Makers of large machined parts such as long shafts, housings and frames need to check them close to production, without sending them out. They need a bridge coordinate measuring machine for an air-conditioned hall held at 20 ± 0.5 °C, working two shifts. A crane with 7.5 m under its hook loads the parts from above and carries other loads over the machine.

The machine takes the user's M8 clamping kits, and probe heads held by three M3 screws on a 34 mm circle. It runs from our existing controller cabinet, which has three 48 V motor channels (5 A rated, 13 A peak) and a 24 V supply. The probe must not drop if power or air fails.

We are a small machine builder with a machining and sheet-metal shop. We have no fitters who scrape or lap guideways, and €8,000 for all part-specific tooling. We plan 40 machines a year.

| Need | Target or limit |
|---|---|
| Measuring range, across × along × up | 1350 × 2000 × 1000 mm |
| Length error, ISO 10360-2 | at most 3 + L/150 µm, L in mm |
| Workpiece | 2000 kg |
| Probing gear | 4 kg |
| Travel speed, each axis | 300 mm/s |
| Table length free for crane loading | at least 1.8 m |
| Floor space | at most 4.0 × 2.9 m |
| Height | at most 4.2 m |
| Mass without workpiece | at most 10 t |
| Shop air at 0.55 MPa | at most 200 l/min |
| Mains power, cabinet included | 1500 W |
| Cost to make | at most €95,000 |

The designer's answer:

**What moves and what stands still**

1. **The bridge moves and the table stands.** A moving table would have to carry the 2 t part. Even one only as long as the 2 m travel needs 4.0 m of floor before drives and stops. With the bridge at the rear, 2.03 m of table lies open to the crane, or 1.87 m in the strip beside the rail.

2. **Guideways are granite, bought lapped, and all three axes float on air pads.** We can't scrape or lap ways ourselves. Rolling guides would need accurate seats over 3 m and would add friction and wear over two shifts.

3. **The table is 1900 × 2960 × 360 mm.** Taking 60 GPa for granite, 20 kN spread along its middle bends it 1.6 µm between support rows 1380 mm apart. At 250 mm thick it would bend 4.7 µm, more than the fixed part of the error limit. Fifty-nine bonded M8 inserts sit 0.3 mm below the surface. Six levelling supports share about 10.3 t, a mean of 17 kN each; they need careful setting.

**One high rail, one slim leg**

4. **The main guideway stands on three columns at the left edge, its top at 2035 mm.** A rail at table level would lie about 1.6 m below the bridge's centre of mass. A 750 N stop would then change the load on pads 640 mm apart by 750 × 1.6 / 0.64 = 1,900 N. The high rail cuts the lever to about 0.2 m and the change to 230 N.

5. **The other end of the beam runs on the table.** A second guideway with columns adds 695 + 3 × 255 kg, about 1.5 t. That takes most of the margin under the 10 t limit and buys more lapped stone. The leg is an 80 × 160 × 4 steel tube of 19 kg; solid stone of that outline weighs 52 kg. One pad on a ball carries it, so only the rail steers the bridge.

6. **The columns overhang the table's side, held by four M20 bolts each.** Setting them wholly on top would widen the slab by 215 mm and add 690 kg.

7. **The crossbeam is hollow, 285 × 235 with 50 mm walls.** It weighs 296 kg. A solid one weighs 468 kg, 58% more, for 14% more stiffness. The 118 kg carriage and ram bend it about 10 µm at mid-span. This repeats with position, so the error map removes it.

**Keeping 29 pads afloat**

8. **Pads have porous graphite faces and fly at about 0.01 mm.** At the same film pressure, air flow rises with the cube of the gap, so 0.02 mm would take eight times the air. The four larger sizes have stainless caps, which bow about a third as much as aluminium. The small cap is aluminium.

9. **One pad of each opposed pair sits on disc springs.** Between two rigid pads, a 0.01 mm change in the stone's width would upset both films. Hollow M16 × 1.5 ball studs set the pads.

10. **The yaw in a stop sets the saddle's length.** With the carriage at the far end, the centre of mass lies 1.04 m from the Y belt. A 750 N stop puts 750 × 1.04 / 0.64 = 1,220 N on the side pads. A 1,500 N preload leaves about 280 N on one and 2,720 N on the other, against the 2,900 N that a 143.6 × 77.6 mm face carries at 0.26 MPa. That 6% margin rests on an assumed film pressure: the pad must prove it in a load test before release, or get a larger face.

11. **The leg pad carries about 2,700 N at rest with the carriage at its end of the beam**, mainly (296 × 827 + 118 × 1600 + 35 × 1867) / 1867 = 267 kg. Its 157.6 × 89.6 mm face carries 3,670 N at 0.26 MPa. I estimate 3,300 N in a stop, so this pad joins that test.

12. **The carriage hooks round the beam.** The ram's 340 N hangs 103 mm before the front top pads, a 35 N m tilt at rest. A pad under the beam, 203 mm behind them, holds it with at most 35 / 0.203 = 170 N on top of its 500 N preload, within the 1,160 N that its face carries.

**Moving half a tonne smoothly**

13. **Toothed belts drive all axes.** A 25 mm ball screw over 3.3 m whips at about 300 rpm, or 125 mm/s with a 25 mm lead. A thicker screw costs more and pushes its runout into the bridge. Belt stretch does not enter the measurement, because optical readers follow steel scales on the stone.

14. **One two-stage reducer serves every axis.** The bridge is about 535 kg and needs 268 N at 0.5 m/s². A 0.64 N m motor through one 3.2 : 1 stage gives only about 100 N. Two stages, 10.24 : 1, give 0.64 × 10.24 × 0.9 / 0.0191 = 309 N. X and Z need less, but 120 equal units a year cost less than three designs.

15. **Belts are sized for the 750 N peak.** The second stage's belt pulls 750 × 24/48 = 375 N against 600 N. Each long strand is tensioned to 750 N, so neither goes slack; the tight one stays below 1,500 N against 1,600 N.

16. **Y ends on hydraulic shock absorbers.** The coasting bridge holds ½ × 535 × 0.3² = 24 J. Over 50 mm that averages 480 N; a rubber buffer squashed 10 mm would average 2,400 N. X and Z use rubber. Switches open 40 mm before the stops, and the bridge brakes in 32 mm.

**A ram that can't fall**

17. **The ram is 90 mm square and 1750 mm long, with a 62 mm bore.** Its length is 1000 mm of travel, 466 mm across two pad tiers, and 284 mm at the ends.

18. **A pneumatic cylinder inside the bore balances it.** The load is 340 N / (π/4 × (40² − 16²)) = 0.32 MPa. A counterweight would add another 34 kg to the carriage. A cylinder above the ram would add about 1 m and break the height limit.

19. **A spring-applied lock grips the cylinder's rod** with 1,200 N. Its valve needs both the drive-enable signal and balance pressure to stay open.

**Making forty a year**

- *Stone works:* table, columns, guideway, beam and ram, lapped, with bonded sleeves.
- *Saddle:* sand-cast A356, stress-relieved, then machined. Milling it from solid turns a 163 kg block into about 33 kg. Its pattern takes the tooling money. Walls have 1° draft, and bosses stand up to be faced.
- *Carriage:* 6061 plates, routed or milled, bolted and dowelled. This avoids a second pattern and leaves pad studs reachable. Dowel holes are reamed through the bolted frame.
- *Leg and tower:* sawn S235 tube and laser-cut plate, welded; their seats are faced afterwards.
- *Pads:* milled caps with glued graphite, lapped after gluing; turned, hardened and ground studs and seats.
- *Drives:* milled 6061 cases and lids, turned pulleys with milled grooves, ground C45 shafts.
- *Covers:* laser-cut and bent, mostly DC01 on base and bridge, 5052 aluminium on the carriage and tower.
- *Bought:* motors, belts, bearings, scales, readers, cylinder, lock, shock absorbers, air units, chains and probe head.

Three energy chains carry cables and hoses to bridge, carriage and ram. A junction board on each of base, bridge and carriage gathers the small leads.

**Putting it together**

1. Level the supports, lay the table, bond the inserts, then bolt on columns and guideway.
2. Slide the padded saddle on from the front.
3. Ream the bare carriage frame, clean it, fit its pads and slide it onto the beam. Add the leg.
4. Lower the beam onto two dowels, one in a slotted bush, and bolt it down.
5. Fit the tower. Back off the ram's sprung pads, lower in the ram, hang its rod and set the pads.
6. Fit each axis's drive, belt, stops, cables and covers as that axis is built; the Z drive and stops go on with the tower. Add the probe head and map the errors.

For service, the saddle's ends and the leg's panel come off to reach pads.

**Against the brief**

| Target | Verdict |
|---|---|
| Range | Met: 1350 × 2000 × 1000 mm |
| Length error | To be tested after mapping |
| Workpiece 2000 kg | Table bends 1.6 µm with the load spread; to be tested |
| Probing gear 4 kg | Met: included in the 340 N balance load |
| 300 mm/s | Met: motors turn at 1,536 of 3,000 rpm; within 40 mm of each stop an axis only creeps at 20 mm/s |
| Free table | Met: 1.87 m beside the rail, 2.03 m elsewhere |
| Floor space | Met: 3.58 × 2.58 m, without the controller cabinet |
| Height | Met: 3.78 m, which leaves 3.72 m below the crane's hook for loads carried over |
| Mass | Met on estimate: 8.3 t, of which 7.9 t is granite |
| Air | Estimated 180 l/min; to be tested |
| Power | Motors and 24 V supply take about 740 W rated, leaving 760 W for the cabinet; to be tested |
| No drop | Lock holds 1,200 N against 340 N; drop while closing to be tested |
| M8 kits, probe head, controller | Met: matching threads, screw circle and supply |
| Tooling €8,000 | Not costed; one casting pattern, to be quoted |
| Cost €95,000 | Not costed; served by the single guideway, common reducer and tube leg; the parts list must be priced |

Weak spots:
- The pads can't take all three drives' peak forces together, so the controller must brake the axes together along the path. Whether the existing one can, even in an emergency stop, is still to be settled.
- Fitting the ram needs about 6.5 m under the hook, which this hall has.
- The balance must be reset when the probing gear changes.
- X and Y have no holding brakes, so they coast if power fails. This stays open until a risk assessment shows whether they need them.
- The tracks have no bellows, only escaping air to sweep them. We must ask how dusty the hall is, and add covers if need be.
- The steel leg grows about twice as much as stone. Half a degree shifts that end of the beam some 4 µm, so accuracy depends on the room. The length test must also run at 19.5 and 20.5 °C.

design.py (build123d, millimetres) builds the pieces and their assembly, and ends with product, the parts list, where each made piece names the folder of its shop programs. Part 1 of 5:

FILE: design.py
"""Bridge coordinate measuring machine with a raised guideway: three air-bearing axes on granite, 1350 x 2000 x 1000."""
import math
from collections import Counter, defaultdict, namedtuple
from functools import cache, wraps

from build123d import *


def both(size, about=0):
    return about - size, about + size


def grid(us, vs):
    return [(u, v) for u in us for v in vs]


# ---------------------------------------------------------------- sizes
Y_RANGE, X_RANGE, Z_RANGE = (-280, 1720), (-942, 408), (-260, 740)
SHEET, PLATE, EDGE = 1.5, 3, 2  # cover sheet, bracket sheet, chamfer on the stone
FILM = 0.01  # air under each pad; 0.005 under the most loaded ones

# Table and supports; x = y = 0 is the table's front left corner
TABLE_W, TABLE_L, TABLE_T, TABLE_TOP = 1900, 2960, 360, 650
TABLE_LOW, MIDDLE = TABLE_TOP - TABLE_T, TABLE_L / 2
TRACK_X = 1786  # groove beside the leg's track
INSERT_D, INSERT_H, INSERT_THREAD, INSERT_PITCH, INSERT_ROW = 16, 28, 20, 330, 225
INSERTS = [(290 + INSERT_PITCH * (i + row % 2 / 2), 95 + INSERT_ROW * row) for row in range(13) for i in range(5 - row % 2)]
SLING_HOLES = grid(both(740, TABLE_W / 2), [440])
SUPPORTS = grid(both(690, TABLE_W / 2), (MIDDLE - 1010, MIDDLE, MIDDLE + 1010))
STOOL_W, STOOL_L, STOOL_WALL, STOOL_H, STOOL_TOP = 200, 250, 8, 170, 20
LEVEL_M, LEVEL_HEAD, LEVEL_PLATE_D, LEVEL_PLATE_H, LEVEL_RECESS, RUBBER = 20, 247.5, 140, 26, 4, 8

# Columns, about the table's left top edge
COLUMNS_Y = (MIDDLE - 1240, MIDDLE, MIDDLE + 1240)
COLUMN_OUT, COLUMN_IN, COLUMN_HALF, COLUMN_TOP = -215, 28, 140, 1015
COLUMN_LOW = -320
CORE_OUT = COLUMN_OUT + 2 * SHEET
COLUMN_BOLTS, COLUMN_BOLT_SUNK = grid(both(70), (-250, -70)), 25
CLAD_BACK_SCREWS, CLAD_SIDE_SCREWS = grid([-122], (-250, 350, 950)), grid([-3], (80, 950))
CLAD_SLOT = 6.5  # under the screws' heads
DUCT_Y, DUCT_LOW, DUCT_HALF, DUCT_DEPTH = 30, 350, 80, 80
DUCT_SCREWS = grid(both(DUCT_HALF + 14, DUCT_Y), (400, 960))
SOCKETS, AIR_WAY, BASE_BOARD_Z = grid((-272, -235), (-28, 9, 46)), (-254, 86), 470  # three for motors, three for signals
AIR_UNIT_AT, AIR_UNIT_SCREWS = (70, 160), grid(both(50), [30])

# Guideway, about the top inner edge of its rail at mid length
RAIL_X, RAIL_TOP, GUIDE_HALF, GUIDE_W, GUIDE_H = 30, 2035, 1725, 220, 370
RAIL_H, NECK_H, NECK_IN = 120, 140, 100
GUIDE_BOLTS = [(-160, y - MIDDLE + dy) for y in COLUMNS_Y for dy in both(70)]
GUIDE_BOLT_SUNK = 100
GUIDE_SLING_HOLES, SLING_RECESS = grid((-1100, -980, 980), [-315]), (90, 40, 8)
FRONT_PLATE_T, END_PLATE_T = 8, 15
FRONT_PLATE_SCREWS = grid((-190, -30), (-40, -330))
REAR_PLATE_SCREWS = [(-190, -330), (-30, -330), (-30, -60), (-160, -200)]
SCALE_W, SCALE_T, Y_SCALE_Z, Y_SCALE = 8, 0.4, -97, (-1280, 1320)
Y_BELT_X, Y_RETURN_Y, Y_STOP_Z = -160, 34 - GUIDE_HALF, -152
Y_TRAY_SPAN, Y_TRAY_W, Y_TRAY_LOW = (-90, 1500), 125, 3 - GUIDE_H
Y_TRAY_SCREWS, Y_TRAY_HOLE = grid((-40, 460, 960, 1460), [Y_TRAY_LOW + 55]), (-282, 0)
Y_TRAY_SLOT = 9.5  # the screws find their sleeves in the stone through slots
Y_CHAIN_FROM = 320  # the chain's fixed end: its bow stays clear of the rear plate with the shock absorber pushed home

# Air pads: length, width, thickness
PAD_SIZES = {"Leg": (164, 96, 32), "Large": (150, 84, 28), "Medium": (90, 60, 18), "Wide": (86, 54, 18), "Small": (70, 40, 18)}
PAD_BACK, PAD_WELL_D = {"Leg": 22, "Large": 18, "Medium": 14, "Wide": 14, "Small": 14}, 18  # the level of the ball seat; a thick cap's lies in a well
GRAPHITE_T, PAD_RIM, PAD_SEAT_R, PAD_PORT_Z, PAD_GROOVE = 3, 3, 4.5, 7.5, (6, 5, 10.5)  # groove: from the edge, wide, up to
GRAPHITE_GAP = 0.2  # all round a face in its cap, filled with epoxy
SEAT_D, SEAT_H, SEAT_SUNK, SEAT_GUIDE, SEAT_CONE, SEAT_THREAD = 14, 4, 3, 4, 5, 8
STUD_D, STUD_PITCH, STUD_BALL, STUD_END, STUD_SHOULDER, STUD_HOLE, STUD_KEY = 16, 1.5, 6, 32, 5, 4, 8
BALL_RISE = SEAT_H - SEAT_SUNK - SEAT_CONE + STUD_BALL * math.sqrt(2)  # the ball's centre over the pad's back
PAD_GAP, FRAME_OUT, NUT_SEAT = 2, 42, 36  # from a pad to its frame; a frame's outer face from the stone; room for a socket on a lock nut
FOOT_IN, LARGE_IN, FRAME_IN = (PAD_SIZES[size][2] + PAD_GAP for size in ("Leg", "Large", "Medium"))
NUT_LEVEL = {size: FRAME_OUT + back - PAD_BACK["Medium"] for size, back in PAD_BACK.items()}
FITTING_L, LEG_PORT = 15, PAD_SIZES["Leg"][0] / 2 - PAD_GROOVE[0] - PAD_GROOVE[1] / 2
# Stacks of disc springs under the ball seats. Each stud is turned in until its pad touches, and then on by the difference of the two heights
# and what its frame gives: a third of a turn for the saddle's sides (1500 N), a quarter for its lip, the carriage and the ram's side (500 N),
# half a turn for the ram's front (260 N)
Stack = namedtuple("Stack", "series nested t free fitted")
STACKS = {"Side": Stack(2, 2, 0.8, 3.8, 3.4), "Pad": Stack(3, 1, 0.8, 3.3, 2.9), "Ram": Stack(3, 1, 0.5, 2.7, 1.9)}
SPRING_BORE, SPRING_LAND = 7.2, 0.6  # DIN 2093, 14 across

# Belt drives, HTD 5M; about the driving pulley's axis, z = 0 in the guide's face
PITCH, SMALL_TEETH, LARGE_TEETH, DRIVE_TEETH = 5, 15, 48, 24
GROOVE_W, GROOVE_DEPTH, BELT_T, BELT_LOW, BELT_W = 3.2, 2.2, 1.7, 3, 15
TIP = {teeth: round(teeth * PITCH / math.tau - 0.57, 2) for teeth in (SMALL_TEETH, LARGE_TEETH, DRIVE_TEETH)}
STRAND = TIP[DRIVE_TEETH] + BELT_T / 2
STAGE, SHAFT_D, OUTPUT_D, COLLAR_D, HUB_D = 66, 10, 15, 20, 30
BEARINGS = {6000: (10, 15.1, 26, 8), 6202: (15, 21.4, 35, 11), 6900: (10, 13.8, 22, 6)}  # bore, between the rings, outside, width
Pulley = namedtuple("Pulley", "teeth bore boss")
PULLEYS = {"Small": Pulley(SMALL_TEETH, SHAFT_D, 15), "Large": Pulley(LARGE_TEETH, SHAFT_D, 15),
           "Output": Pulley(LARGE_TEETH, OUTPUT_D, 19.5), "Drive": Pulley(DRIVE_TEETH, OUTPUT_D, 19.5)}
BOSS_H, PULLEY_H = 2.25, 21
DRIVE_BOSS, DRIVE_FACE, DRIVE_TOP = 4.5, 16, 30
STAGE_FLANGE_D, BELT_FLANGE_D, FLANGE_PLAY = 26, 42, 0.2  # sheet rings, glued on, keep each belt on its teeth
# An idler on the back of each stage's belt slides in a slot of the lid. It takes up 3 of slack and wraps 167 degrees, 7 teeth, of the small pulley.
# At the peak force the second stage's belt pulls 375 N.
IDLER_AT, IDLER_SLOT, IDLER_D, IDLER_W, IDLER_HUB, IDLER_BORE = (50, 23.5), (21.5, 27.5), 26, 16, 14, 8
CASE_FROM, CASE_TO, CASE_HALF, CASE_WALL, CASE_END, LID_T, FLOOR_T = -56, 178, 50, 8, 14, 13, 11
CASE_FLOOR = -LID_T - 2 * PULLEY_H
CASE_LOW, PULLEY_MEET = CASE_FLOOR - FLOOR_T, CASE_FLOOR + PULLEY_H
CASE_POSTS = (CASE_FROM + CASE_END / 2, CASE_TO - CASE_END / 2)
LID_SCREWS, LID_DOWELS, CASE_SCREWS = grid(CASE_POSTS, both(20)), grid(CASE_POSTS, [0]), grid(CASE_POSTS, (-22, -50))
MOTOR_FLANGE, MOTOR_SPIGOT, MOTOR_L = 60, 50, 95  # flange 60, bolt circle 70
MOTOR_SCREWS, MOTOR_TURNS = grid(both(24.75), both(24.75)), (180, 0, 90)  # each motor's socket looks where its plug has room
Key = namedtuple("Key", "width seat hub")
KEYS, KEY_L = {SHAFT_D: Key(3, 1.8, 1.4), OUTPUT_D: Key(5, 3, 2.3)}, 18  # DIN 6885 A: width, depth in the shaft and in the hub
KEY_FIT = 0.02  # the torque reverses: keyseats and keyways are P9, and each key is fitted without play
STAGE_MIDDLES, DRIVE_KEY_Z = both(PULLEY_H / 2, PULLEY_MEET), 17
# A bearing is pressed only where its ring turns against the load: on the reducer's k5 shafts and in the return roller's N7 bore
SHAFT_FIT, PRESS, SLIDE, WAVE_H = 0.004, 0.01, 0.01, 1
ROLLER_SEAT, DOWEL_D, DOWEL_L = BEARINGS[6900][2] - PRESS, 6, 20
DOWEL_SEAT, LID_DOWEL_HOLE, LID_DOWEL_ZONE = DOWEL_D - PRESS, DOWEL_D + 2 * SLIDE, 0.03
RETURN_HALF, RETURN_BACK, RETURN_FRONT, RETURN_H, RETURN_ROOF, RETURN_ROOM = 40, -32, 24, 29, 21, 23
RETURN_PINS, RETURN_SCREWS = (grid(both(31.5), [y]) for y in both(10))
RETURN_SLOT, RETURN_SUNK, PIN_SUNK, PIN_SLOT_W, PIN_SLOT_H = 10, 7, 12, 6.4, 9
TENSION_SCREWS = [(x, 5) for x, _ in RETURN_PINS]  # they push against the pins: 750 N in each strand, so that none goes slack at the peak force
AXLE_D, AXLE_COLLAR, AXLE_HEAD, ROLLER_Z, ROLLER_BEARINGS = 10, 13, 20, (1, 20), (2.5, 12.5)
CLAMP_L, CLAMP_T, CLAMP_TOP, JAW_T, CLAMP_GAP, CLAMP_SEAT = 74, 16, 26, 6, 0.9, 47
CLAMP_SCREWS, JAW_SCREWS = grid([9], both(10)), grid((-28, 0, 28), [22])

# End stops, readers, manifolds, chains and boards
STOP_HALF, STOP_T, STOP_H, STOP_FOOT, STOP_FOOT_T = 12.5, 12, 56, 50, 10
STOP_SCREWS, SWITCH_Z, BUFFER_Z, BUFFER_H = grid([0], (-24, -42)), 27, 46, 20
SWITCH_TIP, SWITCH_L = 2, 50  # the lens stays clear of a squeezed buffer or shock absorber
# The bridge coasts with 25 J at most; a shock absorber takes that in 50 of stroke, with about 600 N
SHOCK_HALF, SHOCK_T, SHOCK_H, SHOCK_Z, SHOCK_SWITCH_Z, SHOCK_SUNK = 40, 30, 62, 20, 51, 22
SHOCK_SCREWS, SHOCK_M, SHOCK_L, SHOCK_OUT, SHOCK_STROKE, SHOCK_CAP = grid(both(28), [-SHOCK_T / 2]), 20, 103, 12, 50, (18, 14, 3)
SHOCK_TIP = SHOCK_OUT + SHOCK_STROKE + SHOCK_CAP[1]
READER_L, READER_W, READER_RIDE, READER_SCREWS = 48, 22, 0.8, grid(both(15), [0])
MANIFOLD_HALF, MANIFOLD_H, MANIFOLD_END = 52, 14, 62
MANIFOLD_PORTS, MANIFOLD_SCREWS = [10 * k - 45 for k in range(10)], grid(both(35), [15])
CHAIN_HALF, CHAIN_H, CHAIN_MOUTH, CHAIN_SCREWS = 25, 34, 40, grid(both(15), [0])
SHELF_L, SHELF_FOOT, SHELF_NEAR, SHELF_FAR, SHELF_SCREWS = 110, 50, 53, 95, grid(both(15), [35])
WAY_D, AIR_WAY_D, TOWER_WAY_D = 50, 25, 40  # cable holes
REACH_D, CLINCH_D = 6.6, 4.2  # a hole for a hexagon key; the hole of an M3 clinch nut
BOARD_L, BOARD_W, BOARD_T, SPACER_H, BOARD_HOLES = 90, 48, 1.6, 8, grid(both(40), both(19))

# Saddle, about the rail's top inner edge
SADDLE_Y, SADDLE_HALF, SADDLE_IN, SADDLE_OUT, SADDLE_TOP = 558, 406, 60, -290, 60  # over its cover
SADDLE_LOW, SADDLE_OUT_LOW = -170, -100
CAST_HALF, CAST_TOP, CAST_ROOF, CAST_WALL, CAST_GAP, DRAFT = 398, 52, 24, 27, LARGE_IN, 1
ROOF_STEP_X = -102  # from here inward the roof is higher, over the lifting pads
SADDLE_END_T, SADDLE_END_SCREWS = 8, [(-263, 30), (-263, -70), (43, 30), (43, -110)]
TAB_LOW = Y_STOP_Z - 20  # the rear end's tab meets both shock absorbers
LIP_TOP, LIP_FROM, LIP_TO, OUTER_WALL_LOW = -RAIL_H - FRAME_IN, -92, 54, -85
SADDLE_PADS_Y, LIFT_X, SIDE_PAD_Z = both(320), -50, -47
LIP_SCREWS = grid([43], (*both(360), *both(220), *both(70)))
SADDLE_COVER_SCREWS = grid((-240, 20), both(250))
HOOD_FROM, HOOD_STEP, HOOD_LOW, HOOD_TOP, HOOD_OUT = 202, 336, 84, 160, -190
HOOD_FOOT, HOOD_SCREWS = 24, grid((-160, 25), [SADDLE_HALF - 18])
HATCH, HATCH_Z, HATCH_SCREWS = (100, 78), -116, grid(both(44), both(33))
SADDLE_MANIFOLD, MANIFOLD_SEAT, MANIFOLD_WINDOW = (-175, 335), CAST_TOP - 1.5, ((-274, -80), (315, 367))  # behind the beam
SADDLE_WAY_D, SADDLE_WAYS = 15, {"inner": (14, 150), "lift": (LIFT_X, 150), "outer": (-234, 60)}
Y_CLAMP_Y, ARM_HALF, ARM_FOOT, ARM_TOP, ARM_T, ARM_SCREW_Z = SADDLE_HALF + 45, 20, 12, 56, 8, 45
ARM_X = Y_BELT_X + STRAND + CLAMP_SCREWS[0][0]
ARM_SCREWS = grid(both(12, ARM_X), [ARM_SCREW_Z])
Y_READER_BACK, Y_READER_SEAT = 35, 50

# Crossbeam, about its top front edge
BEAM_Y, BEAM_TOP, BEAM_W, BEAM_H, BEAM_FROM, BEAM_TO = 470, 2357, 285, 235, -358, 1972
BEAM_WALL, BEAM_MID = 50, BEAM_W / 2
SADDLE_BOLTS = [*grid([-190], both(117.5, BEAM_MID)), *grid([10], both(42.5, BEAM_MID))]
BEAM_DOWELS, BEAM_DOWEL_D, BEAM_DOWEL_L = grid([-90], both(104.5, BEAM_MID)), 10, 30
BEAM_BUSH, BEAM_BUSH_SLOT = BEAM_DOWEL_D + 2 * SLIDE, 12  # the front dowel has a round bush in the stone, the rear one a slotted bush
SADDLE_BOSSES, SADDLE_DOWELS = ([(x - RAIL_X, y + BEAM_Y - SADDLE_Y) for x, y in points] for points in (SADDLE_BOLTS, BEAM_DOWELS))
BEAM_SEAT, BEAM_BOLT_SUNK = BEAM_TOP - BEAM_H - RAIL_TOP, BEAM_H - BEAM_WALL  # the bolts clamp the lower wall only
BEAM_END_SCREWS = [(25, -25), (25, -210), (BEAM_MID, -210), (260, -210)]
X_SCALE, X_RETURN_X, X_STOP_Z = (190, 1620), BEAM_TO + RETURN_BACK - 6, -150
X_LEAD_HOLES, LEG_HOSE_HOLE = (-330, 1820), (-100, -120)  # the far limit switch's lead and the leg's hose run through the hollow
HOUSING_W, RIGHT_FROM, RIGHT_DEPTH, RIGHT_TOP, RIGHT_PLATE_TOP = 410, 5, 78, 78, 28
LEFT_DEPTH, LEFT_TOP, LEFT_ROUND, BELT_WINDOW = 167, 98, 60, (88, 190, 0, 90)
RIGHT_SCREWS, LEFT_SCREWS = grid([10], (-172, -52)), grid([-END_PLATE_T / 2], (-172, -52, 60))
RIGHT_LOW_SCREWS = grid([10], both(105, HOUSING_W / 2))
LEFT_WAY, LEFT_BOARD = (335, -187), (125, -150)
X_TRAY_MID, X_TRAY_L, X_TRAY_W, X_TRAY_H, X_TRAY_SPAN = 950, 1020, 60, 32, 930  # two halves, welded end to end
X_TRAY_FROM, X_TRAY_SHELVES = X_TRAY_MID - X_TRAY_L, both(X_TRAY_SPAN, X_TRAY_MID)
X_CHAIN_Y, X_CHAIN_FROM, Y_CHAIN_X, Y_SHELF_Z = BEAM_W + SHELF_FAR, 1110, -280, -214

# Leg, about its tube's axis on the table
LEG_X, LEG_Y, LEG_TUBE, LEG_WALL = 1853, BEAM_Y + BEAM_MID, (80, 160), 4
LEG_IN, LEG_OUT, LEG_HALF, LEG_GAP = -43, 45, 93.5, 3
FLANGE, FLANGE_T, FACED = (148, 248), 10, 2  # a weldment's seats are cut that much thicker, and faced after welding
LEG_TOP = BEAM_TOP - BEAM_H - TABLE_TOP - FLANGE_T
FOOT_W, FOOT_HALF, FOOT_GAP, FOOT_HEEL, FOOT_TOP, FOOT_PAD_X = 60, 66, 32, 42, 92, -6
FOOT_SCREWS, LEG_LOW = grid(both(18), both(56)), FOOT_TOP + FLANGE_T
LEG_BOLTS, LEG_WAY = grid(both(24), both(60)), (0, 87)
LEG_COVER_SCREWS = grid(both(66), (120, 740, 1360))

# Carriage, about the beam's top front edge at the ram's middle
RAM_X, RAM_Y, RAM_W = 1172, -63, 90
SIDE, CHEEK_T, CHEEK_FRONT = 113, 16, -121  # frame half width
CHEEK_IN, CARRIAGE_BACK = SIDE - CHEEK_T, BEAM_W + FRAME_OUT
HEAD_LOW, HEAD_TOP, HEAD_EAR_BACK = CLAMP_TOP, 50, 110
EAR, EAR_FRONT, EAR_BACK, EAR_LOW, EAR_TOP, CLEAR = 310, -56, 205, -67, 68, 4
EAR_PADS_X, TOP_PAD_Y, REAR_PAD_Y, FRONT_PAD_Z, BACK_PADS = both(250), 40, 243, -33, grid(both(55), [-50])
LUG_Y, LUG_FROM, LUG_LOW, LUG_SCREWS_X = -(FRAME_IN + FRAME_OUT) / 2, SIDE + 2, -62, (140, 215, 280)
EAR_SCREWS_HEAD, EAR_SCREW_LUG = grid((LUG_Y, 20, 90), [38]), (LUG_Y, -40)
FLOOR_TOP, FLOOR_LOW, FLOOR_FRONT, ARM_END = -BEAM_H - FRAME_IN, -BEAM_H - FRAME_OUT, 38, 130
FLOOR_Z = (FLOOR_TOP + FLOOR_LOW) / 2
FLOOR_SCREWS, CHEEK_SCREWS = grid((55, 105), [FLOOR_Z]), grid(both(SIDE - CHEEK_T / 2), (145, 210, 275))
BACK_SCREWS = grid((*both(80), *both(25)), [CARRIAGE_BACK - 11])
TIERS, RING_H, RING_IN, RING_OUT = (-290, 90), 70, RAM_W / 2 + FRAME_IN, RAM_W / 2 + FRAME_OUT
RING_PADS_X, RING_SCREWS, RING_CORNER, CAP_SUNK = both(22.5), grid(both(40), both(20)), 12, 8.5
CHEEK_TOP = TIERS[1] + RING_H / 2
LUG_DOWELS_X, RING_DOWELS = (165, 255), grid(both(40), [0])
CHEEK_DOWELS, BACK_DOWELS = grid(both(SIDE - CHEEK_T / 2), (177, 305)), grid(both(52), [CARRIAGE_BACK - 11])
X_CLAMP_X = 160  # in the right ear
Z_SCALE_Y, Z_READER_Z, X_SHELF = -32, -100, (80, -30)
HEAD_MANIFOLD, HEAD_WAYS = (0, 175), [*grid(both(60), [60]), (78, REAR_PAD_Y), *grid((*both(55), *both(85)), [293])]
COVER_BACK, COVER_LOW = 342, -292
SIDE_SCREWS_CHEEK, SIDE_SCREWS_FLOOR, SIDE_SCREW_BACK = [(-35, -100), (5, -262)], grid((150, 285), [FLOOR_Z]), (316, -20)
FRONT_SCREWS = grid([-66], (-131, -318))

# Tower, in the carriage's frame
TOWER_FRONT, TOWER_FLAT, TOWER_CHAMFER_Y, TOWER_LOW, TOWER_SKIRT, TOWER_SEAM, LEAN = -163, 82, -126, -335, 31, -55, 9
TOWER_TOP, TOWER_T, TUBE, TUBE_WALL, FRAME_TOP = 1420, 8, 30, 4, 1360
TOWER_FOOT, UPRIGHT_X, UPRIGHT_Y = CHEEK_TOP + TOWER_T, SIDE - TUBE / 2, -47
SLOPE = math.tan(math.radians(LEAN))
TOWER_SCREWS_Z = [167 + 377 * k for k in range(4)]
BRACE_SCREWS_Z = [60 + 370 * k for k in range(4)]  # along the brace
BASE_SCREWS = grid(both(SIDE - CHEEK_T / 2), (-82, 48, 262))
BASE_WAYS, BASE_MANIFOLD, TOWER_BOARD = [(-64, 284, 28), (86, 75, 12)], (-15, 12), (0, 296)
Z_BELT_X, Z_BELT_Y, Z_RETURN_Z, Z_DRIVE_Z = 50, 90, 1323, TOWER_FOOT + CASE_HALF
CROSS_Y, CROSS_Z, Z_CHAIN_X, REGULATOR_X, VALVE_X = 179, 980, -55, 30, -10
VALVE_SCREWS = grid(both(5.5), [0])
HANGER_SCREWS, HANGER_T, RING_T = grid(both(62), both(18, RAM_Y)), 10, 8
TOWER_WAY_Z, RETURN_PLATE_SCREWS = 98, grid([Z_BELT_X - END_PLATE_T / 2], both(22, Z_BELT_Y))

# Ram, about the middle of its lower end
RAM_LOW, RAM_L, RAM_BORE, LEAD_Y = 1120, 1750, 62, 27  # length and bore; the probe's lead runs beside the cylinder
RAM_CAP_T, YOKE_H, YOKE_T, YOKE_TAB, YOKE_ARM = 20, 36, 20, 40, 12
STRIKER_X, STRIKER = -87, 50  # the end of the yoke that meets the buffers
RAM_HEAD = RAM_L + RAM_CAP_T
YOKE_Z = RAM_HEAD - YOKE_H / 2
YOKE_SCREWS, CYLINDER_SCREWS = grid(both(15), [RAM_L + RAM_CAP_T / 2]), grid(both(31), both(13))
RAM_SLEEVES, RAM_CAP_SUNK, LEAD_SLOT = grid(both(31), both(31)), 7, 10
CYLINDER_D, CYLINDER_BORE, CYLINDER_L, CYLINDER_HEAD, ROD_D, LOCK_H = 45, 40, 1060, 20, 16, 50
Z_SCALE = (350, 1440)
PROBE_PLATE_T = 8
PROBE_SCREWS = [(17 * math.cos(a), 17 * math.sin(a)) for a in map(math.radians, (90, 210, 330))]
HEAD_BODY, SWIVEL_Z, NOSE_L, MODULE_L, STYLUS_L = 38, -62, 26, 25, 47
SWIVEL_RANGE = 115

# What stands on the table
SPHERE_AT, SPHERE_D, POST_D, POST_H, POST_THREAD = INSERTS[9], 25, 20, 125, 10
SMALL_JACKS, LARGE_JACKS = [(40, 420 + 72 * k) for k in range(5)], [(75, 1675 + 125 * k) for k in range(4)]
FIXTURE_AT, FIXTURE, VEE_H, VEES_Y, WORK_D, WORK_Y = (1500, 1430), (200, 460, 180), 45, both(130), 44, (-1210, 1410)


def cover_back(z):
    """The y of the tower's slanted back at height z."""
    return COVER_BACK - (z - EAR_TOP) * SLOPE


# ---------------------------------------------------------------- features
WAYS = {"+x": (1, 0, 0), "-x": (-1, 0, 0), "+y": (0, 1, 0), "-y": (0, -1, 0), "+z": (0, 0, 1), "-z": (0, 0, -1)}
COARSE = {2: 0.4, 3: 0.5, 4: 0.7, 5: 0.8, 6: 1, 8: 1.25, 10: 1.5, 12: 1.75, 16: 2, 20: 2.5, 24: 3}
CLEARANCE = {3: 3.4, 4: 4.5, 5: 5.5, 6: 6.6, 8: 9, 10: 11, 12: 13.5, 16: 17.5, 20: 22}
COUNTERBORE = {3: 6.5, 4: 8, 5: 10, 6: 11, 8: 14, 10: 18, 12: 20, 16: 26, 20: 33}
COUNTERSINK = {5: 11.4, 6: 13.7}
ADD, CUT, COMMON = Mode.ADD, Mode.SUBTRACT, Mode.INTERSECT
THREADS = []


def piece(make):
    """Builds a piece once, and notes its threads on it."""
    @cache
    @wraps(make)
    def built(*args):
        THREADS.clear()
        part = make(*args)
        part.threads = list(THREADS)
        return part
    return built


def frame(origin, z_way="+z", x_way=None):
    return Location(Plane(origin=origin, z_dir=WAYS[z_way], x_dir=WAYS[x_way or ("+y" if "x" in z_way else "+x")]))


def on(side, at, points):
    """Places on the face that looks toward side; points hold the two other coordinates in the order x, y, z."""
    axis = "xyz".index(side[1])
    return [frame((*p[:axis], at, *p[axis:2]), side) for p in points]


def shifted(points, du, dv):
    return [(u + du, v + dv) for u, v in points]


def within(base, places):
    return [base * place for place in places]


def block(xs, ys, zs, mode=ADD):
    with Locations((sum(xs) / 2, sum(ys) / 2, sum(zs) / 2)):
        Box(*(abs(b - a) for a, b in (xs, ys, zs)), mode=mode)


def outline(plane, points):
    """A sketch of corners (u, v) or (u, v, radius)."""
    with BuildSketch(plane) as sketch:
        Polygon(*(p[:2] for p in points), align=None)
        for p in points:
            if len(p) > 2 and p[2]:
                fillet(sketch.vertices().sort_by_distance((*p[:2], 0))[0], p[2])
    return sketch.sketch


def prism(axis, span, points, mode=ADD):
    """Extrudes an outline along an axis over span."""
    plane = {"x": Plane.YZ.offset(span[0]), "y": Plane.XZ.offset(-span[0]), "z": Plane.XY.offset(span[0])}[axis]
    extrude(outline(plane, points), span[1] - span[0], dir=WAYS["+" + axis], mode=mode)


def oblong(us, vs, r=0):
    return [(us[0], vs[0], r), (us[1], vs[0], r), (us[1], vs[1], r), (us[0], vs[1], r)]


def mirrored(half):
    """An outline that is symmetric about u = 0, from its right half."""
    return half + [(-p[0], *p[1:]) for p in reversed(half)]


def bent(line, t=SHEET, r=SHEET):
    """The section of a sheet whose outside follows line, with the metal on its left and inside radius r."""
    points = [Vector(*p[:2]) for p in line]
    ways = [(b - a).normalized() for a, b in zip(points, points[1:])]
    outside, inside = [], []
    for p, corner, a, b in zip(points, line, [ways[0], *ways], [*ways, ways[-1]]):
        q = p + Vector(-a.Y - b.Y, a.X + b.X) * (t / (1 + a.dot(b)))
        turn, radius = a.cross(b).Z, corner[2] if len(corner) > 2 else r
        outside.append((p.X, p.Y, (radius + t * (turn > 0)) * (abs(turn) > 1e-6)))
        inside.append((q.X, q.Y, (radius + t * (turn < 0)) * (abs(turn) > 1e-6)))
    return outside + inside[::-1]


def pan(xs, ys, depth, sides=4):
    """A sheet tray on z = 0 with closed corners; with three sides it is open at ys[0]."""
    k, short = 2 * SHEET, SHEET + 0.5
    front = ys[0] + k * (sides == 4)
    prism("y", (front, ys[1] - k), bent([(xs[0], depth), (xs[0], 0), (xs[1], 0), (xs[1], depth)]))
    prism("x", (xs[0] + k, xs[1] - k), bent([(ys[0], depth), (ys[0], 0), (ys[1], 0), (ys[1], depth)][4 - sides:]))
    for x, way in zip(xs, (1, -1)):
        block((x, x + way * SHEET), ys, (k, depth))
    for y, way in list(zip(ys, (1, -1)))[4 - sides:]:
        block((xs[0] + short, xs[1] - short), (y, y + way * SHEET), (k, depth))


def turned(profile, mode=ADD):
    """Revolves corners (radius, z) about z."""
    revolve(outline(Plane.XZ, profile), Axis.Z, mode=mode)


def boss(places, d, height, mode=ADD):
    with Locations(*places):
        Cylinder(d / 2, height, align=(Align.CENTER, Align.CENTER, Align.MIN), mode=mode)


def disc(d, z0, z1, mode=ADD):
    boss([Pos(0, 0, z0)], d, z1 - z0, mode)


def hexagon(flats, z0, z1, mode=ADD):
    corner = flats / math.sqrt(3)
    prism("z", (z0, z1), [(corner * math.cos(k * math.pi / 3), corner * math.sin(k * math.pi / 3)) for k in range(6)], mode)


def drill(places, d, depth):
    boss([place * Pos(0, 0, -depth) for place in places], d, depth, CUT)


def clear(places, m, depth, sunk=0):
    """Clearance holes for screws, counterbored by sunk."""
    drill(places, CLEARANCE[m], depth)
    if sunk:
        drill(places, COUNTERBORE[m], sunk)


def countersink(places, m, depth):
    with Locations(*places):
        CounterSinkHole(CLEARANCE[m] / 2, COUNTERSINK[m] / 2, depth, 90)


def thread(places, m, length, pitch=None, male=False):
    for place in places:
        ends = [[round(v, 3) for v in (place * Pos(0, 0, z)).position] for z in (0, -length)]
        THREADS.append({"male": male, "d": m, "pitch": pitch or COARSE[m], "from": ends[0], "to": ends[1]})


def tap(places, m, depth, pitch=None, through=False):
    """Tapped holes; blind ones are drilled three pitches deeper."""
    pitch = pitch or COARSE[m]
    drill(places, m, depth)
    if not through:
        drill(places, round(m - pitch, 1), depth + 3 * pitch)
    thread(places, m, depth, pitch)


def stud(places, m, length, pitch=None):
    boss([place * Pos(0, 0, -length) for place in places], m, length)
    thread(places, m, length, pitch, male=True)


def dowel_seats(places, d=DOWEL_D, length=DOWEL_L):
    """The blind holes that dowels are pressed into, by half their length."""
    drill(places, d - PRESS, length / 2 + 1)


def slots(plane, places, length, width, amount, mode=CUT):
    with BuildSketch(plane) as sketch:
        with Locations(*places):
            SlotOverall(length, width)
    extrude(sketch.sketch, amount, mode=mode)


def tube(w, h, wall, span):
    prism("z", span, oblong(both(w / 2), both(h / 2), 2 * wall))
    prism("z", span, oblong(both(w / 2 - wall), both(h / 2 - wall), wall), CUT)


HERE = [Pos(0, 0, 0)]

# ---------------------------------------------------------------- where the groups stand
GUIDE = Pos(RAIL_X, MIDDLE, RAIL_TOP)
SADDLE = Pos(RAIL_X, SADDLE_Y, RAIL_TOP)
BEAM = Pos(0, BEAM_Y, BEAM_TOP)
LEFT_END, RIGHT_END = BEAM * Pos(BEAM_FROM, 0, 0), BEAM * Pos(BEAM_TO, 0, 0)
LEG = Pos(LEG_X, LEG_Y, TABLE_TOP)
CARRIAGE = BEAM * Pos(RAM_X, 0, 0)
RAM = Pos(RAM_X, BEAM_Y + RAM_Y, RAM_LOW)
PROBE = RAM * Pos(0, 0, -PROBE_PLATE_T)
COLUMNS = [Pos(0, y, TABLE_TOP) for y in COLUMNS_Y]
SERVICE = COLUMNS[1]
RINGS = [CARRIAGE * Pos(0, RAM_Y, z) for z in TIERS]
BRACE_BACK = TUBE / 2 + SHEET
BRACE = Pos(0, cover_back(TOWER_FOOT) - BRACE_BACK / math.cos(math.radians(LEAN)), TOWER_FOOT) * Rot(LEAN, 0, 0)
RAM_RISE = RAM_LOW - BEAM_TOP  # the ram's zero in the carriage's frame

# One place for each axis, in the order Y, X, Z and in the frames of guideway, beam and carriage
Y_DRIVE = frame((Y_BELT_X, GUIDE_HALF + END_PLATE_T + CASE_HALF, 0), "+z", "-x")
X_DRIVE = frame((BEAM_FROM - END_PLATE_T - CASE_HALF, BEAM_MID, 0), "+z", "+y")
Z_DRIVE = frame((Z_BELT_X, Z_BELT_Y, Z_DRIVE_Z), "+x", "+y")
Y_RETURN = frame((Y_BELT_X, Y_RETURN_Y, 0), "+z", "+x")
X_RETURN = frame((X_RETURN_X, BEAM_MID, 0), "+z", "+y")
Z_RETURN = frame((Z_BELT_X, Z_BELT_Y, Z_RETURN_Z), "+x", "-y")
DRIVES = [GUIDE * Y_DRIVE, BEAM * X_DRIVE, CARRIAGE * Z_DRIVE]
RETURNS = [GUIDE * Y_RETURN, BEAM * X_RETURN, CARRIAGE * Z_RETURN]
MOTOR = Pos(2 * STAGE, 0, CASE_LOW)
STATORS = [drive * MOTOR * Rot(0, 0, turn) for drive, turn in zip(DRIVES, MOTOR_TURNS)]
YOKE_ARM_X = Z_BELT_X + CLAMP_TOP + YOKE_ARM
Y_CLAMP = frame((Y_BELT_X + STRAND, Y_CLAMP_Y, 0))
X_CLAMP = frame((X_CLAMP_X, BEAM_MID - STRAND, 0), "+z", "-y")
Z_CLAMP = frame((Z_BELT_X, Z_BELT_Y - RAM_Y - STRAND, YOKE_Z), "+x", "-y")
CLAMPS = [SADDLE * Y_CLAMP, CARRIAGE * X_CLAMP, RAM * Z_CLAMP]
SADDLE_STRIKES = [CAST_HALF + face - (CAST_TOP - Y_STOP_Z - way * (SHOCK_CAP[0] / 2 - SHOCK_CAP[2])) * math.tan(math.radians(DRAFT))
                  for face, way in ((0, -1), (SADDLE_END_T, 1))]  # where the shock absorbers meet the leaning tab
Y_STOPS = [frame((-GUIDE_W, SADDLE_Y - MIDDLE + end + strike + way * SHOCK_TIP, Y_STOP_Z), "-x", across)
           for end, strike, way, across in zip(Y_RANGE, SADDLE_STRIKES, (-1, 1), ("+z", "-z"))]
X_STOPS = [frame((RAM_X + end + way * (SIDE + PLATE + BUFFER_H), BEAM_W, X_STOP_Z), "+y", across)
           for end, way, across in zip(X_RANGE, (-1, 1), ("+z", "-z"))]
Z_STOPS = [frame((0, TUBE / 2 + TOWER_T, RAM_RISE + YOKE_Z + end + way * (YOKE_H / 2 + BUFFER_H)), "+y", across)
           for end, way, across in zip(Z_RANGE, (-1, 1), ("-x", "+x"))]
UPRIGHTS = [CARRIAGE * Pos(-UPRIGHT_X, UPRIGHT_Y, 0), CARRIAGE * Pos(UPRIGHT_X, UPRIGHT_Y, 0) * Rot(0, 0, 180)]
STOPS = within(GUIDE, Y_STOPS) + within(BEAM, X_STOPS) + within(UPRIGHTS[0], Z_STOPS)
SWITCHES = [stop * frame((0, 0, SHOCK_SWITCH_Z if k < 2 else SWITCH_Z), "+y") for k, stop in enumerate(STOPS)]
Y_READER, X_READER = frame((0, 0, Y_SCALE_Z), "+x", "+y"), frame((0, BEAM_MID, -BEAM_H), "-z", "+x")
Z_READER = frame((-RAM_W / 2, RAM_Y + Z_SCALE_Y, Z_READER_Z), "-x", "+z")
READERS = [SADDLE * Y_READER, CARRIAGE * X_READER, CARRIAGE * Z_READER]
Z_READER_BACK, Z_READER_SEAT = CHEEK_IN - RAM_W / 2, SIDE - RAM_W / 2 - 6
Y_MANIFOLD = frame((*SADDLE_MANIFOLD, MANIFOLD_SEAT))
X_MANIFOLD, Z_MANIFOLD = frame((*HEAD_MANIFOLD, HEAD_TOP)), frame((*BASE_MANIFOLD, TOWER_FOOT))
MANIFOLDS = [SADDLE * Y_MANIFOLD, CARRIAGE * X_MANIFOLD, CARRIAGE * Z_MANIFOLD]
Y_BOARD, X_BOARD = frame((CORE_OUT - 2 * SHEET, 0, BASE_BOARD_Z), "-x"), frame((-END_PLATE_T, *LEFT_BOARD), "-x")
Z_BOARD = frame((*TOWER_BOARD, TOWER_FOOT))
BOARDS = [SERVICE * Y_BOARD, LEFT_END * X_BOARD, CARRIAGE * Z_BOARD]
BEAM_SHELVES = [Pos(x, BEAM_W, -BEAM_H) for x in X_TRAY_SHELVES] + [Pos(Y_CHAIN_X, BEAM_W, Y_SHELF_Z)]
CARRIAGE_SHELF = Pos(X_SHELF[0], CARRIAGE_BACK, X_SHELF[1])
SHELVES = within(BEAM, BEAM_SHELVES) + [CARRIAGE * CARRIAGE_SHELF]
Y_CHAIN_END = frame((Y_CHAIN_X - RAIL_X, Y_CHAIN_FROM, Y_TRAY_LOW + SHEET))
X_CHAIN_END = frame((X_CHAIN_FROM, X_CHAIN_Y, PLATE + SHEET - BEAM_H), "+z", "-y")
CROSS_CHAIN_END = frame((Z_CHAIN_X, -TUBE / 2, 0), "-y", "-x")
YOKE_CHAIN_END = frame((Z_CHAIN_X, RAM_W / 2 + YOKE_TAB, YOKE_Z + 12), "+y", "+x")
CROSS = CARRIAGE * Pos(0, CROSS_Y, CROSS_Z)
CHAIN_ENDS = [GUIDE * Y_CHAIN_END, SHELVES[2] * Pos(0, SHELF_FAR, PLATE), BEAM * X_CHAIN_END,
              SHELVES[3] * frame((0, SHELF_NEAR, PLATE), "+z", "-y"), CROSS * CROSS_CHAIN_END, RAM * YOKE_CHAIN_END]
SADDLE_ENDS = [Pos(0, way * CAST_HALF, CAST_TOP) * Rot(-way * DRAFT, 0, 0) * Pos(0, 0, -CAST_TOP) for way in (-1, 1)]  # the casting's end faces, with their draft
REGULATOR, VALVE = (frame((x, -TUBE / 2, 0), "-y", "+x") for x in (REGULATOR_X, VALVE_X))


def holes(place, points, z=0):
    """The places of a fitting's screws."""
    return within(place, on("+z", z, points))


def pin_holes(place):
    """The holes that a return block's pins are glued into."""
    drill(holes(place, RETURN_PINS), DOWEL_D + 0.2, PIN_SUNK)


def chain_nuts(end):
    """The places of the clinch nuts under a chain's end that lies on a tray."""
    return within(end, on("-z", -SHEET, CHAIN_SCREWS))


# Air pads in the order of fitting: the frame that carries each, its size, its face on the stone, the way from the stone and of its port, its springs
Pad = namedtuple("Pad", "host size at side port stack", defaults=[None])
INWARD_Y, INWARD_X = ("+y", "-y"), ("+x", "-x")
PADS = [
    *[Pad("saddle", "Large", (LIFT_X, y, 0), "+z", port) for y, port in zip(SADDLE_PADS_Y, INWARD_Y)],
    *[Pad("saddle", "Large", (0, y, SIDE_PAD_Z), "+x", port) for y, port in zip(SADDLE_PADS_Y, INWARD_Y)],
    *[Pad("saddle", "Large", (-GUIDE_W, y, SIDE_PAD_Z), "-x", port, "Side") for y, port in zip(SADDLE_PADS_Y, INWARD_Y)],
    *[Pad("lip", "Medium", (LIFT_X, y, -RAIL_H), "-z", port, "Pad") for y, port in zip(SADDLE_PADS_Y, INWARD_Y)],
    Pad("foot", "Leg", (FOOT_PAD_X, 0, 0), "+z", "+y"),
    *[Pad("head", "Medium", (x, TOP_PAD_Y, 0), "+z", port) for x, port in zip(EAR_PADS_X, INWARD_X)],
    Pad("head", "Medium", (0, REAR_PAD_Y, 0), "+z", "+x", "Pad"),
    *[Pad("lugs", "Medium", (x, 0, FRONT_PAD_Z), "-y", port) for x, port in zip(EAR_PADS_X, INWARD_X)],
    *[Pad("back", "Medium", (x, BEAM_W, z), "+y", "+z", "Pad") for x, z in BACK_PADS],
    Pad("floor", "Medium", (0, REAR_PAD_Y, -BEAM_H), "-z", "-x"),
    # The ram's fixed pads are set on the bench. The sprung ones, in front and on the right, are backed off while the ram goes in, and set from outside
    *[Pad(host, size, at, side, "+z", stack) for host in ("lower ring", "upper ring") for size, at, side, stack in (
        *[("Small", (x, -RAM_W / 2, 0), "-y", "Ram") for x in RING_PADS_X], *[("Small", (x, RAM_W / 2, 0), "+y", None) for x in RING_PADS_X],
        ("Wide", (-RAM_W / 2, 0, 0), "-x", None), ("Wide", (RAM_W / 2, 0, 0), "+x", "Pad"))]]
PAD_FRAMES = {"saddle": SADDLE, "lip": SADDLE, "foot": LEG, "lower ring": RINGS[0], "upper ring": RINGS[1]}


def pad_place(pad, rise=0):
    """A place on a pad's axis, rise above its face."""
    return PAD_FRAMES.get(pad.host, CARRIAGE) * frame(pad.at, pad.side, pad.port) * Pos(0, 0, FILM + rise)


def pad_back(pad, rise=0):
    return pad_place(pad, PAD_BACK[pad.size] + rise + (STACKS[pad.stack].fitted if pad.stack else 0))


def pad_port(pad, way=1):
    if pad.size == "Leg":
        return pad_place(pad, PAD_SIZES["Leg"][2]) * Pos(LEG_PORT, 0, 0)
    return pad_place(pad, PAD_PORT_Z) * frame((way * PAD_SIZES[pad.size][0] / 2, 0, 0), "+x" if way > 0 else "-x", "+z")


def nut_seat(pad):
    return frame(pad.at, pad.side) * Pos(0, 0, NUT_LEVEL[pad.size])


def stud_holes(host, length=FRAME_OUT - FRAME_IN, sunk=0, sides=WAYS):
    """The tapped holes for a frame's ball studs, with spot faces for their nuts."""
    seats = [nut_seat(pad) for pad in PADS if pad.host == host and pad.side in sides]
    if sunk:
        boss(seats, NUT_SEAT, sunk, CUT)
    tap(seats, STUD_D, length, STUD_PITCH, through=True)


# ---------------------------------------------------------------- granite
# The stone works delivers these lapped, with threaded sleeves, dowel bushes and steel seats for the bolts' heads bonded in.
# The chamfers on the ends of guideway, beam and ram lead the pads on.
# Sleeves, bushes and seats are drawn as threads and holes in the stone
@piece
def make_table():
    with BuildPart() as part:
        block((0, TABLE_W), (0, TABLE_L), (TABLE_LOW, TABLE_TOP))
        chamfer(part.edges(), EDGE)
        block(both(2, TRACK_X), (80, TABLE_L - 80), (TABLE_TOP - 2, TABLE_TOP), CUT)
        drill(on("+z", TABLE_TOP, INSERTS), INSERT_D + 0.2, INSERT_H + 0.3)
        drill(on("-y", 0, SLING_HOLES) + on("+y", TABLE_L, SLING_HOLES), 55, 120)
        tap([column * place for column in COLUMNS for place in on("-x", 0, COLUMN_BOLTS)], 20, 50)
    return part.part


@piece
def make_column(service=False):
    with BuildPart() as part:
        block((CORE_OUT, COLUMN_IN - SHEET), (SHEET - COLUMN_HALF, COLUMN_HALF - 2 * SHEET), (COLUMN_LOW, COLUMN_TOP))
        chamfer(part.edges().filter_by(Axis.Z), 3)
        block((0, COLUMN_IN), both(COLUMN_HALF), (COLUMN_LOW, 0), CUT)
        clear(on("-x", CORE_OUT, COLUMN_BOLTS), 20, -CORE_OUT, COLUMN_BOLT_SUNK)
        tap(on("+z", COLUMN_TOP, shifted(GUIDE_BOLTS[2:4], RAIL_X, 0)), 16, 40)
        tap(on("-x", CORE_OUT, CLAD_BACK_SCREWS) + on("+y", COLUMN_HALF - 2 * SHEET, CLAD_SIDE_SCREWS), 4, 12)
        if service:
            tap(on("-x", CORE_OUT, DUCT_SCREWS), 4, 12)
            tap(on("-x", CORE_OUT, shifted(BOARD_HOLES, 0, BASE_BOARD_Z)), 3, 10)
            tap(on("-x", CORE_OUT, shifted(AIR_UNIT_SCREWS, *AIR_UNIT_AT)), 6, 15)
    return part.part


@piece
def make_guideway():
    with BuildPart() as part:
        neck = -RAIL_H - NECK_H
        prism("y", both(GUIDE_HALF), [(-GUIDE_W, -GUIDE_H), (0, -GUIDE_H), (0, neck), (-NECK_IN, neck), (-NECK_IN, -RAIL_H),
                                      (0, -RAIL_H), (0, 0), (-GUIDE_W, 0)])
        chamfer([e for e in part.edges().filter_by(Axis.Y) if abs(e.center().X + NECK_IN) > 1], 2 * EDGE)
        chamfer(part.faces().sort_by(Axis.Y)[0].edges(), EDGE)
        block((-SCALE_T, 0), Y_SCALE, both(SCALE_W / 2 + 0.1, Y_SCALE_Z), CUT)
        slots(Plane.YZ, GUIDE_SLING_HOLES, *SLING_RECESS[:2], -SLING_RECESS[2])
        tap(on("+x", -SLING_RECESS[2], GUIDE_SLING_HOLES), 16, 40)
        clear(on("+z", 0, GUIDE_BOLTS), 16, GUIDE_H, GUIDE_BOLT_SUNK)
        tap(on("-y", -GUIDE_HALF, FRONT_PLATE_SCREWS) + holes(Y_RETURN, RETURN_SCREWS), 6, 16)
        pin_holes(Y_RETURN)
        tap(on("+y", GUIDE_HALF, REAR_PLATE_SCREWS), 8, 20)
        tap([place for stop in Y_STOPS for place in holes(stop, SHOCK_SCREWS)], 8, 24)
        tap(on("-x", -GUIDE_W, Y_TRAY_SCREWS), 5, 14)
    return part.part


@piece
def make_crossbeam():
    with BuildPart() as part:
        block((BEAM_FROM, BEAM_TO), (0, BEAM_W), (-BEAM_H, 0))
        chamfer(part.edges(), EDGE)
        prism("x", (BEAM_FROM, BEAM_TO), oblong((BEAM_WALL, BEAM_W - BEAM_WALL), (BEAM_WALL - BEAM_H, -BEAM_WALL), 20), CUT)
        block(X_SCALE, both(SCALE_W / 2 + 0.1, BEAM_MID), (-BEAM_H, SCALE_T - BEAM_H), CUT)
        drill(on("-y", 0, [(-260, -78)]), 22, 30)
        clear(on("+z", 0, SADDLE_BOLTS), 12, BEAM_H, BEAM_BOLT_SUNK)
        clear(on("+z", 0, shifted(LEG_BOLTS, LEG_X, BEAM_MID)), 10, BEAM_H, BEAM_BOLT_SUNK)
        (front, rear), bush_depth = BEAM_DOWELS, BEAM_DOWEL_L / 2 + 2
        drill(on("-z", -BEAM_H, [front]), BEAM_BUSH, bush_depth)
        slots(Plane.XY.offset(-BEAM_H), [Pos(*rear) * Rot(0, 0, 90)], BEAM_BUSH_SLOT, BEAM_BUSH, bush_depth)
        drill(on("-z", -BEAM_H, [(LEG_X, BEAM_MID + LEG_WAY[1])]), 10, BEAM_WALL + 20)
        tap(on("-x", BEAM_FROM, BEAM_END_SCREWS) + on("+x", BEAM_TO, BEAM_END_SCREWS), 8, 20)
        tap(holes(X_RETURN, RETURN_SCREWS) + [shelf * p for shelf in BEAM_SHELVES for p in on("+y", 0, SHELF_SCREWS)], 6, 16)
        pin_holes(X_RETURN)
        drill(on("+y", BEAM_W, grid(X_LEAD_HOLES, [X_STOP_Z]) + [LEG_HOSE_HOLE]), 10, BEAM_WALL)
        tap([place for stop in X_STOPS for place in holes(stop, STOP_SCREWS)], 5, 14)
    return part.part

@piece
def make_ram():
    with BuildPart() as part:
        block(both(RAM_W / 2), both(RAM_W / 2), (0, RAM_L))
        chamfer(part.edges(), EDGE)
        disc(RAM_BORE, 0, RAM_L, CUT)
        block((-RAM_W / 2, SCALE_T - RAM_W / 2), both(SCALE_W / 2 + 0.1, Z_SCALE_Y), Z_SCALE, CUT)
        tap(on("+z", RAM_L, RAM_SLEEVES), 6, 18)
        tap(on("-z", 0, RAM_SLEEVES), 5, 14)
    return part.part


# ---------------------------------------------------------------- base
INSERT_PROFILE = [(0, -INSERT_H), (7.5, -INSERT_H), (INSERT_D / 2, 0.5 - INSERT_H), (INSERT_D / 2, -0.5), (7.5, 0), (0, 0)]
LEVEL_PLATE_PROFILE = [(0, LEVEL_RECESS), (18, LEVEL_RECESS), (18, 0), (35, 0), (LEVEL_PLATE_D / 2, 14),
                       (LEVEL_PLATE_D / 2, LEVEL_PLATE_H - 1), (LEVEL_PLATE_D / 2 - 1, LEVEL_PLATE_H), (0, LEVEL_PLATE_H)]


@piece
def make_table_insert():
    with BuildPart() as part:
        turned(INSERT_PROFILE)
        tap(HERE, 8, INSERT_THREAD)  # M8 x 1.25 for clamping kits
    return part.part


@piece
def make_stool_tube():
    with BuildPart() as part:
        tube(STOOL_W, STOOL_L, STOOL_WALL, (0, STOOL_H))
    return part.part


@piece
def make_stool_top():
    with BuildPart() as part:
        prism("z", (0, STOOL_TOP), oblong(both(STOOL_W / 2 - 5), both(STOOL_L / 2 - 5), 11))
        tap([Pos(0, 0, STOOL_TOP)], LEVEL_M, STOOL_TOP, through=True)
    return part.part


@piece
def make_levelling_plate():
    with BuildPart() as part:
        turned(LEVEL_PLATE_PROFILE)
    return part.part


@piece
def make_support_pad():
    with BuildPart() as part:
        disc(LEVEL_PLATE_D - 4, 0, RUBBER)
    return part.part


def cladding_slots(back, side, more=()):
    """Upright slots, through which the screws find their sleeves in the stone."""
    for plane, points in ((Plane.YZ.offset(back), [*CLAD_BACK_SCREWS, *more]), (Plane.XZ.offset(-side), CLAD_SIDE_SCREWS)):
        slots(plane, [Pos(*p) * Rot(0, 0, 90) for p in points], CLAD_SLOT, CLEARANCE[4], SHEET)


@piece
def make_column_cladding():
    with BuildPart() as part:
        prism("z", (COLUMN_LOW, COLUMN_TOP - 0.5), bent([(COLUMN_OUT, 35 - COLUMN_HALF), (COLUMN_OUT, -COLUMN_HALF),
              (COLUMN_IN, -COLUMN_HALF), (COLUMN_IN, COLUMN_HALF), (-20, COLUMN_HALF)]))
        block((-0.5, COLUMN_IN), both(COLUMN_HALF), (COLUMN_LOW, 0.5), CUT)
        block((-20, 0), (0, COLUMN_HALF), (COLUMN_LOW, 0.5), CUT)
        cladding_slots(COLUMN_OUT, COLUMN_HALF)
    return part.part


@piece
def make_column_back(service=False):
    with BuildPart() as part:
        back, side = COLUMN_OUT + SHEET, COLUMN_HALF - SHEET
        prism("z", (COLUMN_LOW, COLUMN_TOP - 0.5), bent([(COLUMN_IN - 6, side), (back, side), (back, 6 - COLUMN_HALF)]))
        block((-0.5, COLUMN_IN), both(COLUMN_HALF), (COLUMN_LOW, 0.5), CUT)
        cladding_slots(back, side, DUCT_SCREWS if service else ())
        if service:
            clear(on("-x", back, shifted(BOARD_HOLES, 0, BASE_BOARD_Z)), 3, SHEET)
            clear(on("-x", back, shifted(AIR_UNIT_SCREWS, *AIR_UNIT_AT)), 6, SHEET)
    return part.part


@piece
def make_socket_plate():
    with BuildPart() as part:
        back = CORE_OUT - SHEET
        prism("y", both(DUCT_HALF - 3, DUCT_Y), bent([(back - DUCT_DEPTH + 3, DUCT_LOW), (back, DUCT_LOW), (back, BASE_BOARD_Z + 35)]))
        clear(on("-x", back - SHEET, shifted(BOARD_HOLES, 0, BASE_BOARD_Z)), 3, SHEET)
        drill(on("-z", DUCT_LOW, SOCKETS), 20.5, SHEET)
        drill(on("-z", DUCT_LOW, [AIR_WAY]), AIR_WAY_D, SHEET)
    return part.part


@piece
def make_cable_duct():
    with BuildPart() as part:
        back, (near, far) = CORE_OUT - 2 * SHEET, both(DUCT_HALF, DUCT_Y)
        front = back + SHEET - DUCT_DEPTH
        prism("z", (DUCT_LOW, COLUMN_TOP), bent([(back, far + 24), (back, far), (front, far), (front, near), (back, near), (back, near - 24)]))
        clear(on("-x", back, DUCT_SCREWS), 4, SHEET)
    return part.part


@piece
def make_front_plate():
    with BuildPart() as part:
        prism("y", (-FRONT_PLATE_T, 0), oblong((-GUIDE_W, 0), (-GUIDE_H, 0), 2))
        countersink(on("-y", -FRONT_PLATE_T, FRONT_PLATE_SCREWS), 6, FRONT_PLATE_T)
    return part.part


@piece
def make_rear_plate():
    with BuildPart() as part:
        wing = Y_BELT_X - CASE_TO - 8
        prism("y", (0, END_PLATE_T), [(0, 0, 2), (wing, 0, 2), (wing, -70, 2), (-GUIDE_W, -130, 12), (-GUIDE_W, -GUIDE_H, 2), (0, -GUIDE_H, 2)])
        clear(on("+y", END_PLATE_T, REAR_PLATE_SCREWS), 8, END_PLATE_T)
        clear(on("-y", 0, [(Y_BELT_X - u, z) for u, z in CASE_SCREWS]), 6, END_PLATE_T, 7)
    return part.part


@piece
def make_drive_cover():
    with BuildPart() as part:
        pan((-CASE_TO - 30, 5 - CASE_FROM), (CASE_LOW - MOTOR_L - 15, DRIVE_TOP + 5), 2 * CASE_HALF - 2, 3)
        clear(on("+z", SHEET, [(-u, z) for u, z in CASE_SCREWS[::2]]), 6, SHEET)
    return part.part


@piece
def make_y_tray():
    with BuildPart() as part:
        outer = -GUIDE_W - Y_TRAY_W
        prism("y", Y_TRAY_SPAN, bent([(outer, Y_TRAY_LOW + 35), (outer, Y_TRAY_LOW), (-GUIDE_W, Y_TRAY_LOW), (-GUIDE_W, Y_TRAY_LOW + 70)]))
        slots(Plane.YZ.offset(-GUIDE_W), Y_TRAY_SCREWS, Y_TRAY_SLOT, CLEARANCE[5], -SHEET)
        drill(on("-z", Y_TRAY_LOW, [Y_TRAY_HOLE]), WAY_D, SHEET)
        drill(chain_nuts(Y_CHAIN_END), CLINCH_D, SHEET)
    return part.part


# ---------------------------------------------------------------- air pads
STUD_NOSE = -round(math.sqrt(STUD_BALL ** 2 - 3 ** 2), 2)
SEAT_PROFILE = [(2.25, 0), (6.6, 0), (SEAT_D / 2 - 0.05, 0.35), (SEAT_D / 2 - 0.05, SEAT_H), (SEAT_CONE, SEAT_H), (2.25, SEAT_H - SEAT_CONE + 2.25)]


@piece
def make_pad_cap(size):
    length, width, height = PAD_SIZES[size]
    edge, wide, deep = PAD_GROOVE
    with BuildPart() as part:
        prism("z", (0.5, height), oblong(both(length / 2), both(width / 2), 5))
        prism("z", (0, deep), oblong(both(length / 2 - edge), both(width / 2 - edge), wide + 2), CUT)
        prism("z", (0.5, deep), oblong(both(length / 2 - edge - wide), both(width / 2 - edge - wide), 2))
        prism("z", (0, GRAPHITE_T), oblong(both(length / 2 - PAD_RIM), both(width / 2 - PAD_RIM), PAD_SEAT_R), CUT)
        floor, guide = PAD_BACK[size] - SEAT_SUNK, PAD_BACK[size] + SEAT_GUIDE
        if height > guide:
            drill([Pos(0, 0, height)], PAD_WELL_D, height - guide)
        drill([Pos(0, 0, guide)], SEAT_D + 0.1, guide - floor)
        tap([Pos(0, 0, floor)], 3, SEAT_THREAD, through=floor - SEAT_THREAD <= GRAPHITE_T)
        if size == "Leg":  # M5 air port in the back, where the leg has room
            drill([Pos(LEG_PORT, 0, height)], 4.2, height - deep)
            tap([Pos(LEG_PORT, 0, height)], 5, edge, through=True)
        else:  # M5 air ports
            for side, x in (("+x", length / 2), ("-x", -length / 2))[:1 + (size in ("Wide", "Small"))]:
                tap(on(side, x, [(0, PAD_PORT_Z)]), 5, edge, through=True)
    return part.part


@piece
def make_pad_face(size):
    length, width, _ = PAD_SIZES[size]
    with BuildPart() as part:
        prism("z", (0, GRAPHITE_T), oblong(both(length / 2 - PAD_RIM - GRAPHITE_GAP), both(width / 2 - PAD_RIM - GRAPHITE_GAP), PAD_SEAT_R))
    return part.part


@piece
def make_ball_seat():
    with BuildPart() as part:
        turned(SEAT_PROFILE)
    return part.part


@piece
def make_ball_stud():
    with BuildPart() as part:
        Sphere(STUD_BALL)
        turned([(0, 0), (STUD_BALL, 0), (STUD_BALL, 1), (STUD_D / 2, 3), (STUD_D / 2, STUD_END - 1), (STUD_D / 2 - 1, STUD_END), (0, STUD_END)])
        disc(STUD_D, -STUD_BALL, STUD_NOSE, CUT)
        disc(STUD_HOLE, STUD_NOSE, STUD_SHOULDER, CUT)
        disc(STUD_KEY, STUD_SHOULDER, STUD_END, CUT)
        hexagon(STUD_KEY, STUD_END - STUD_KEY, STUD_END, CUT)
        thread([Pos(0, 0, STUD_END)], STUD_D, STUD_END - 2, STUD_PITCH, male=True)
    return part.part
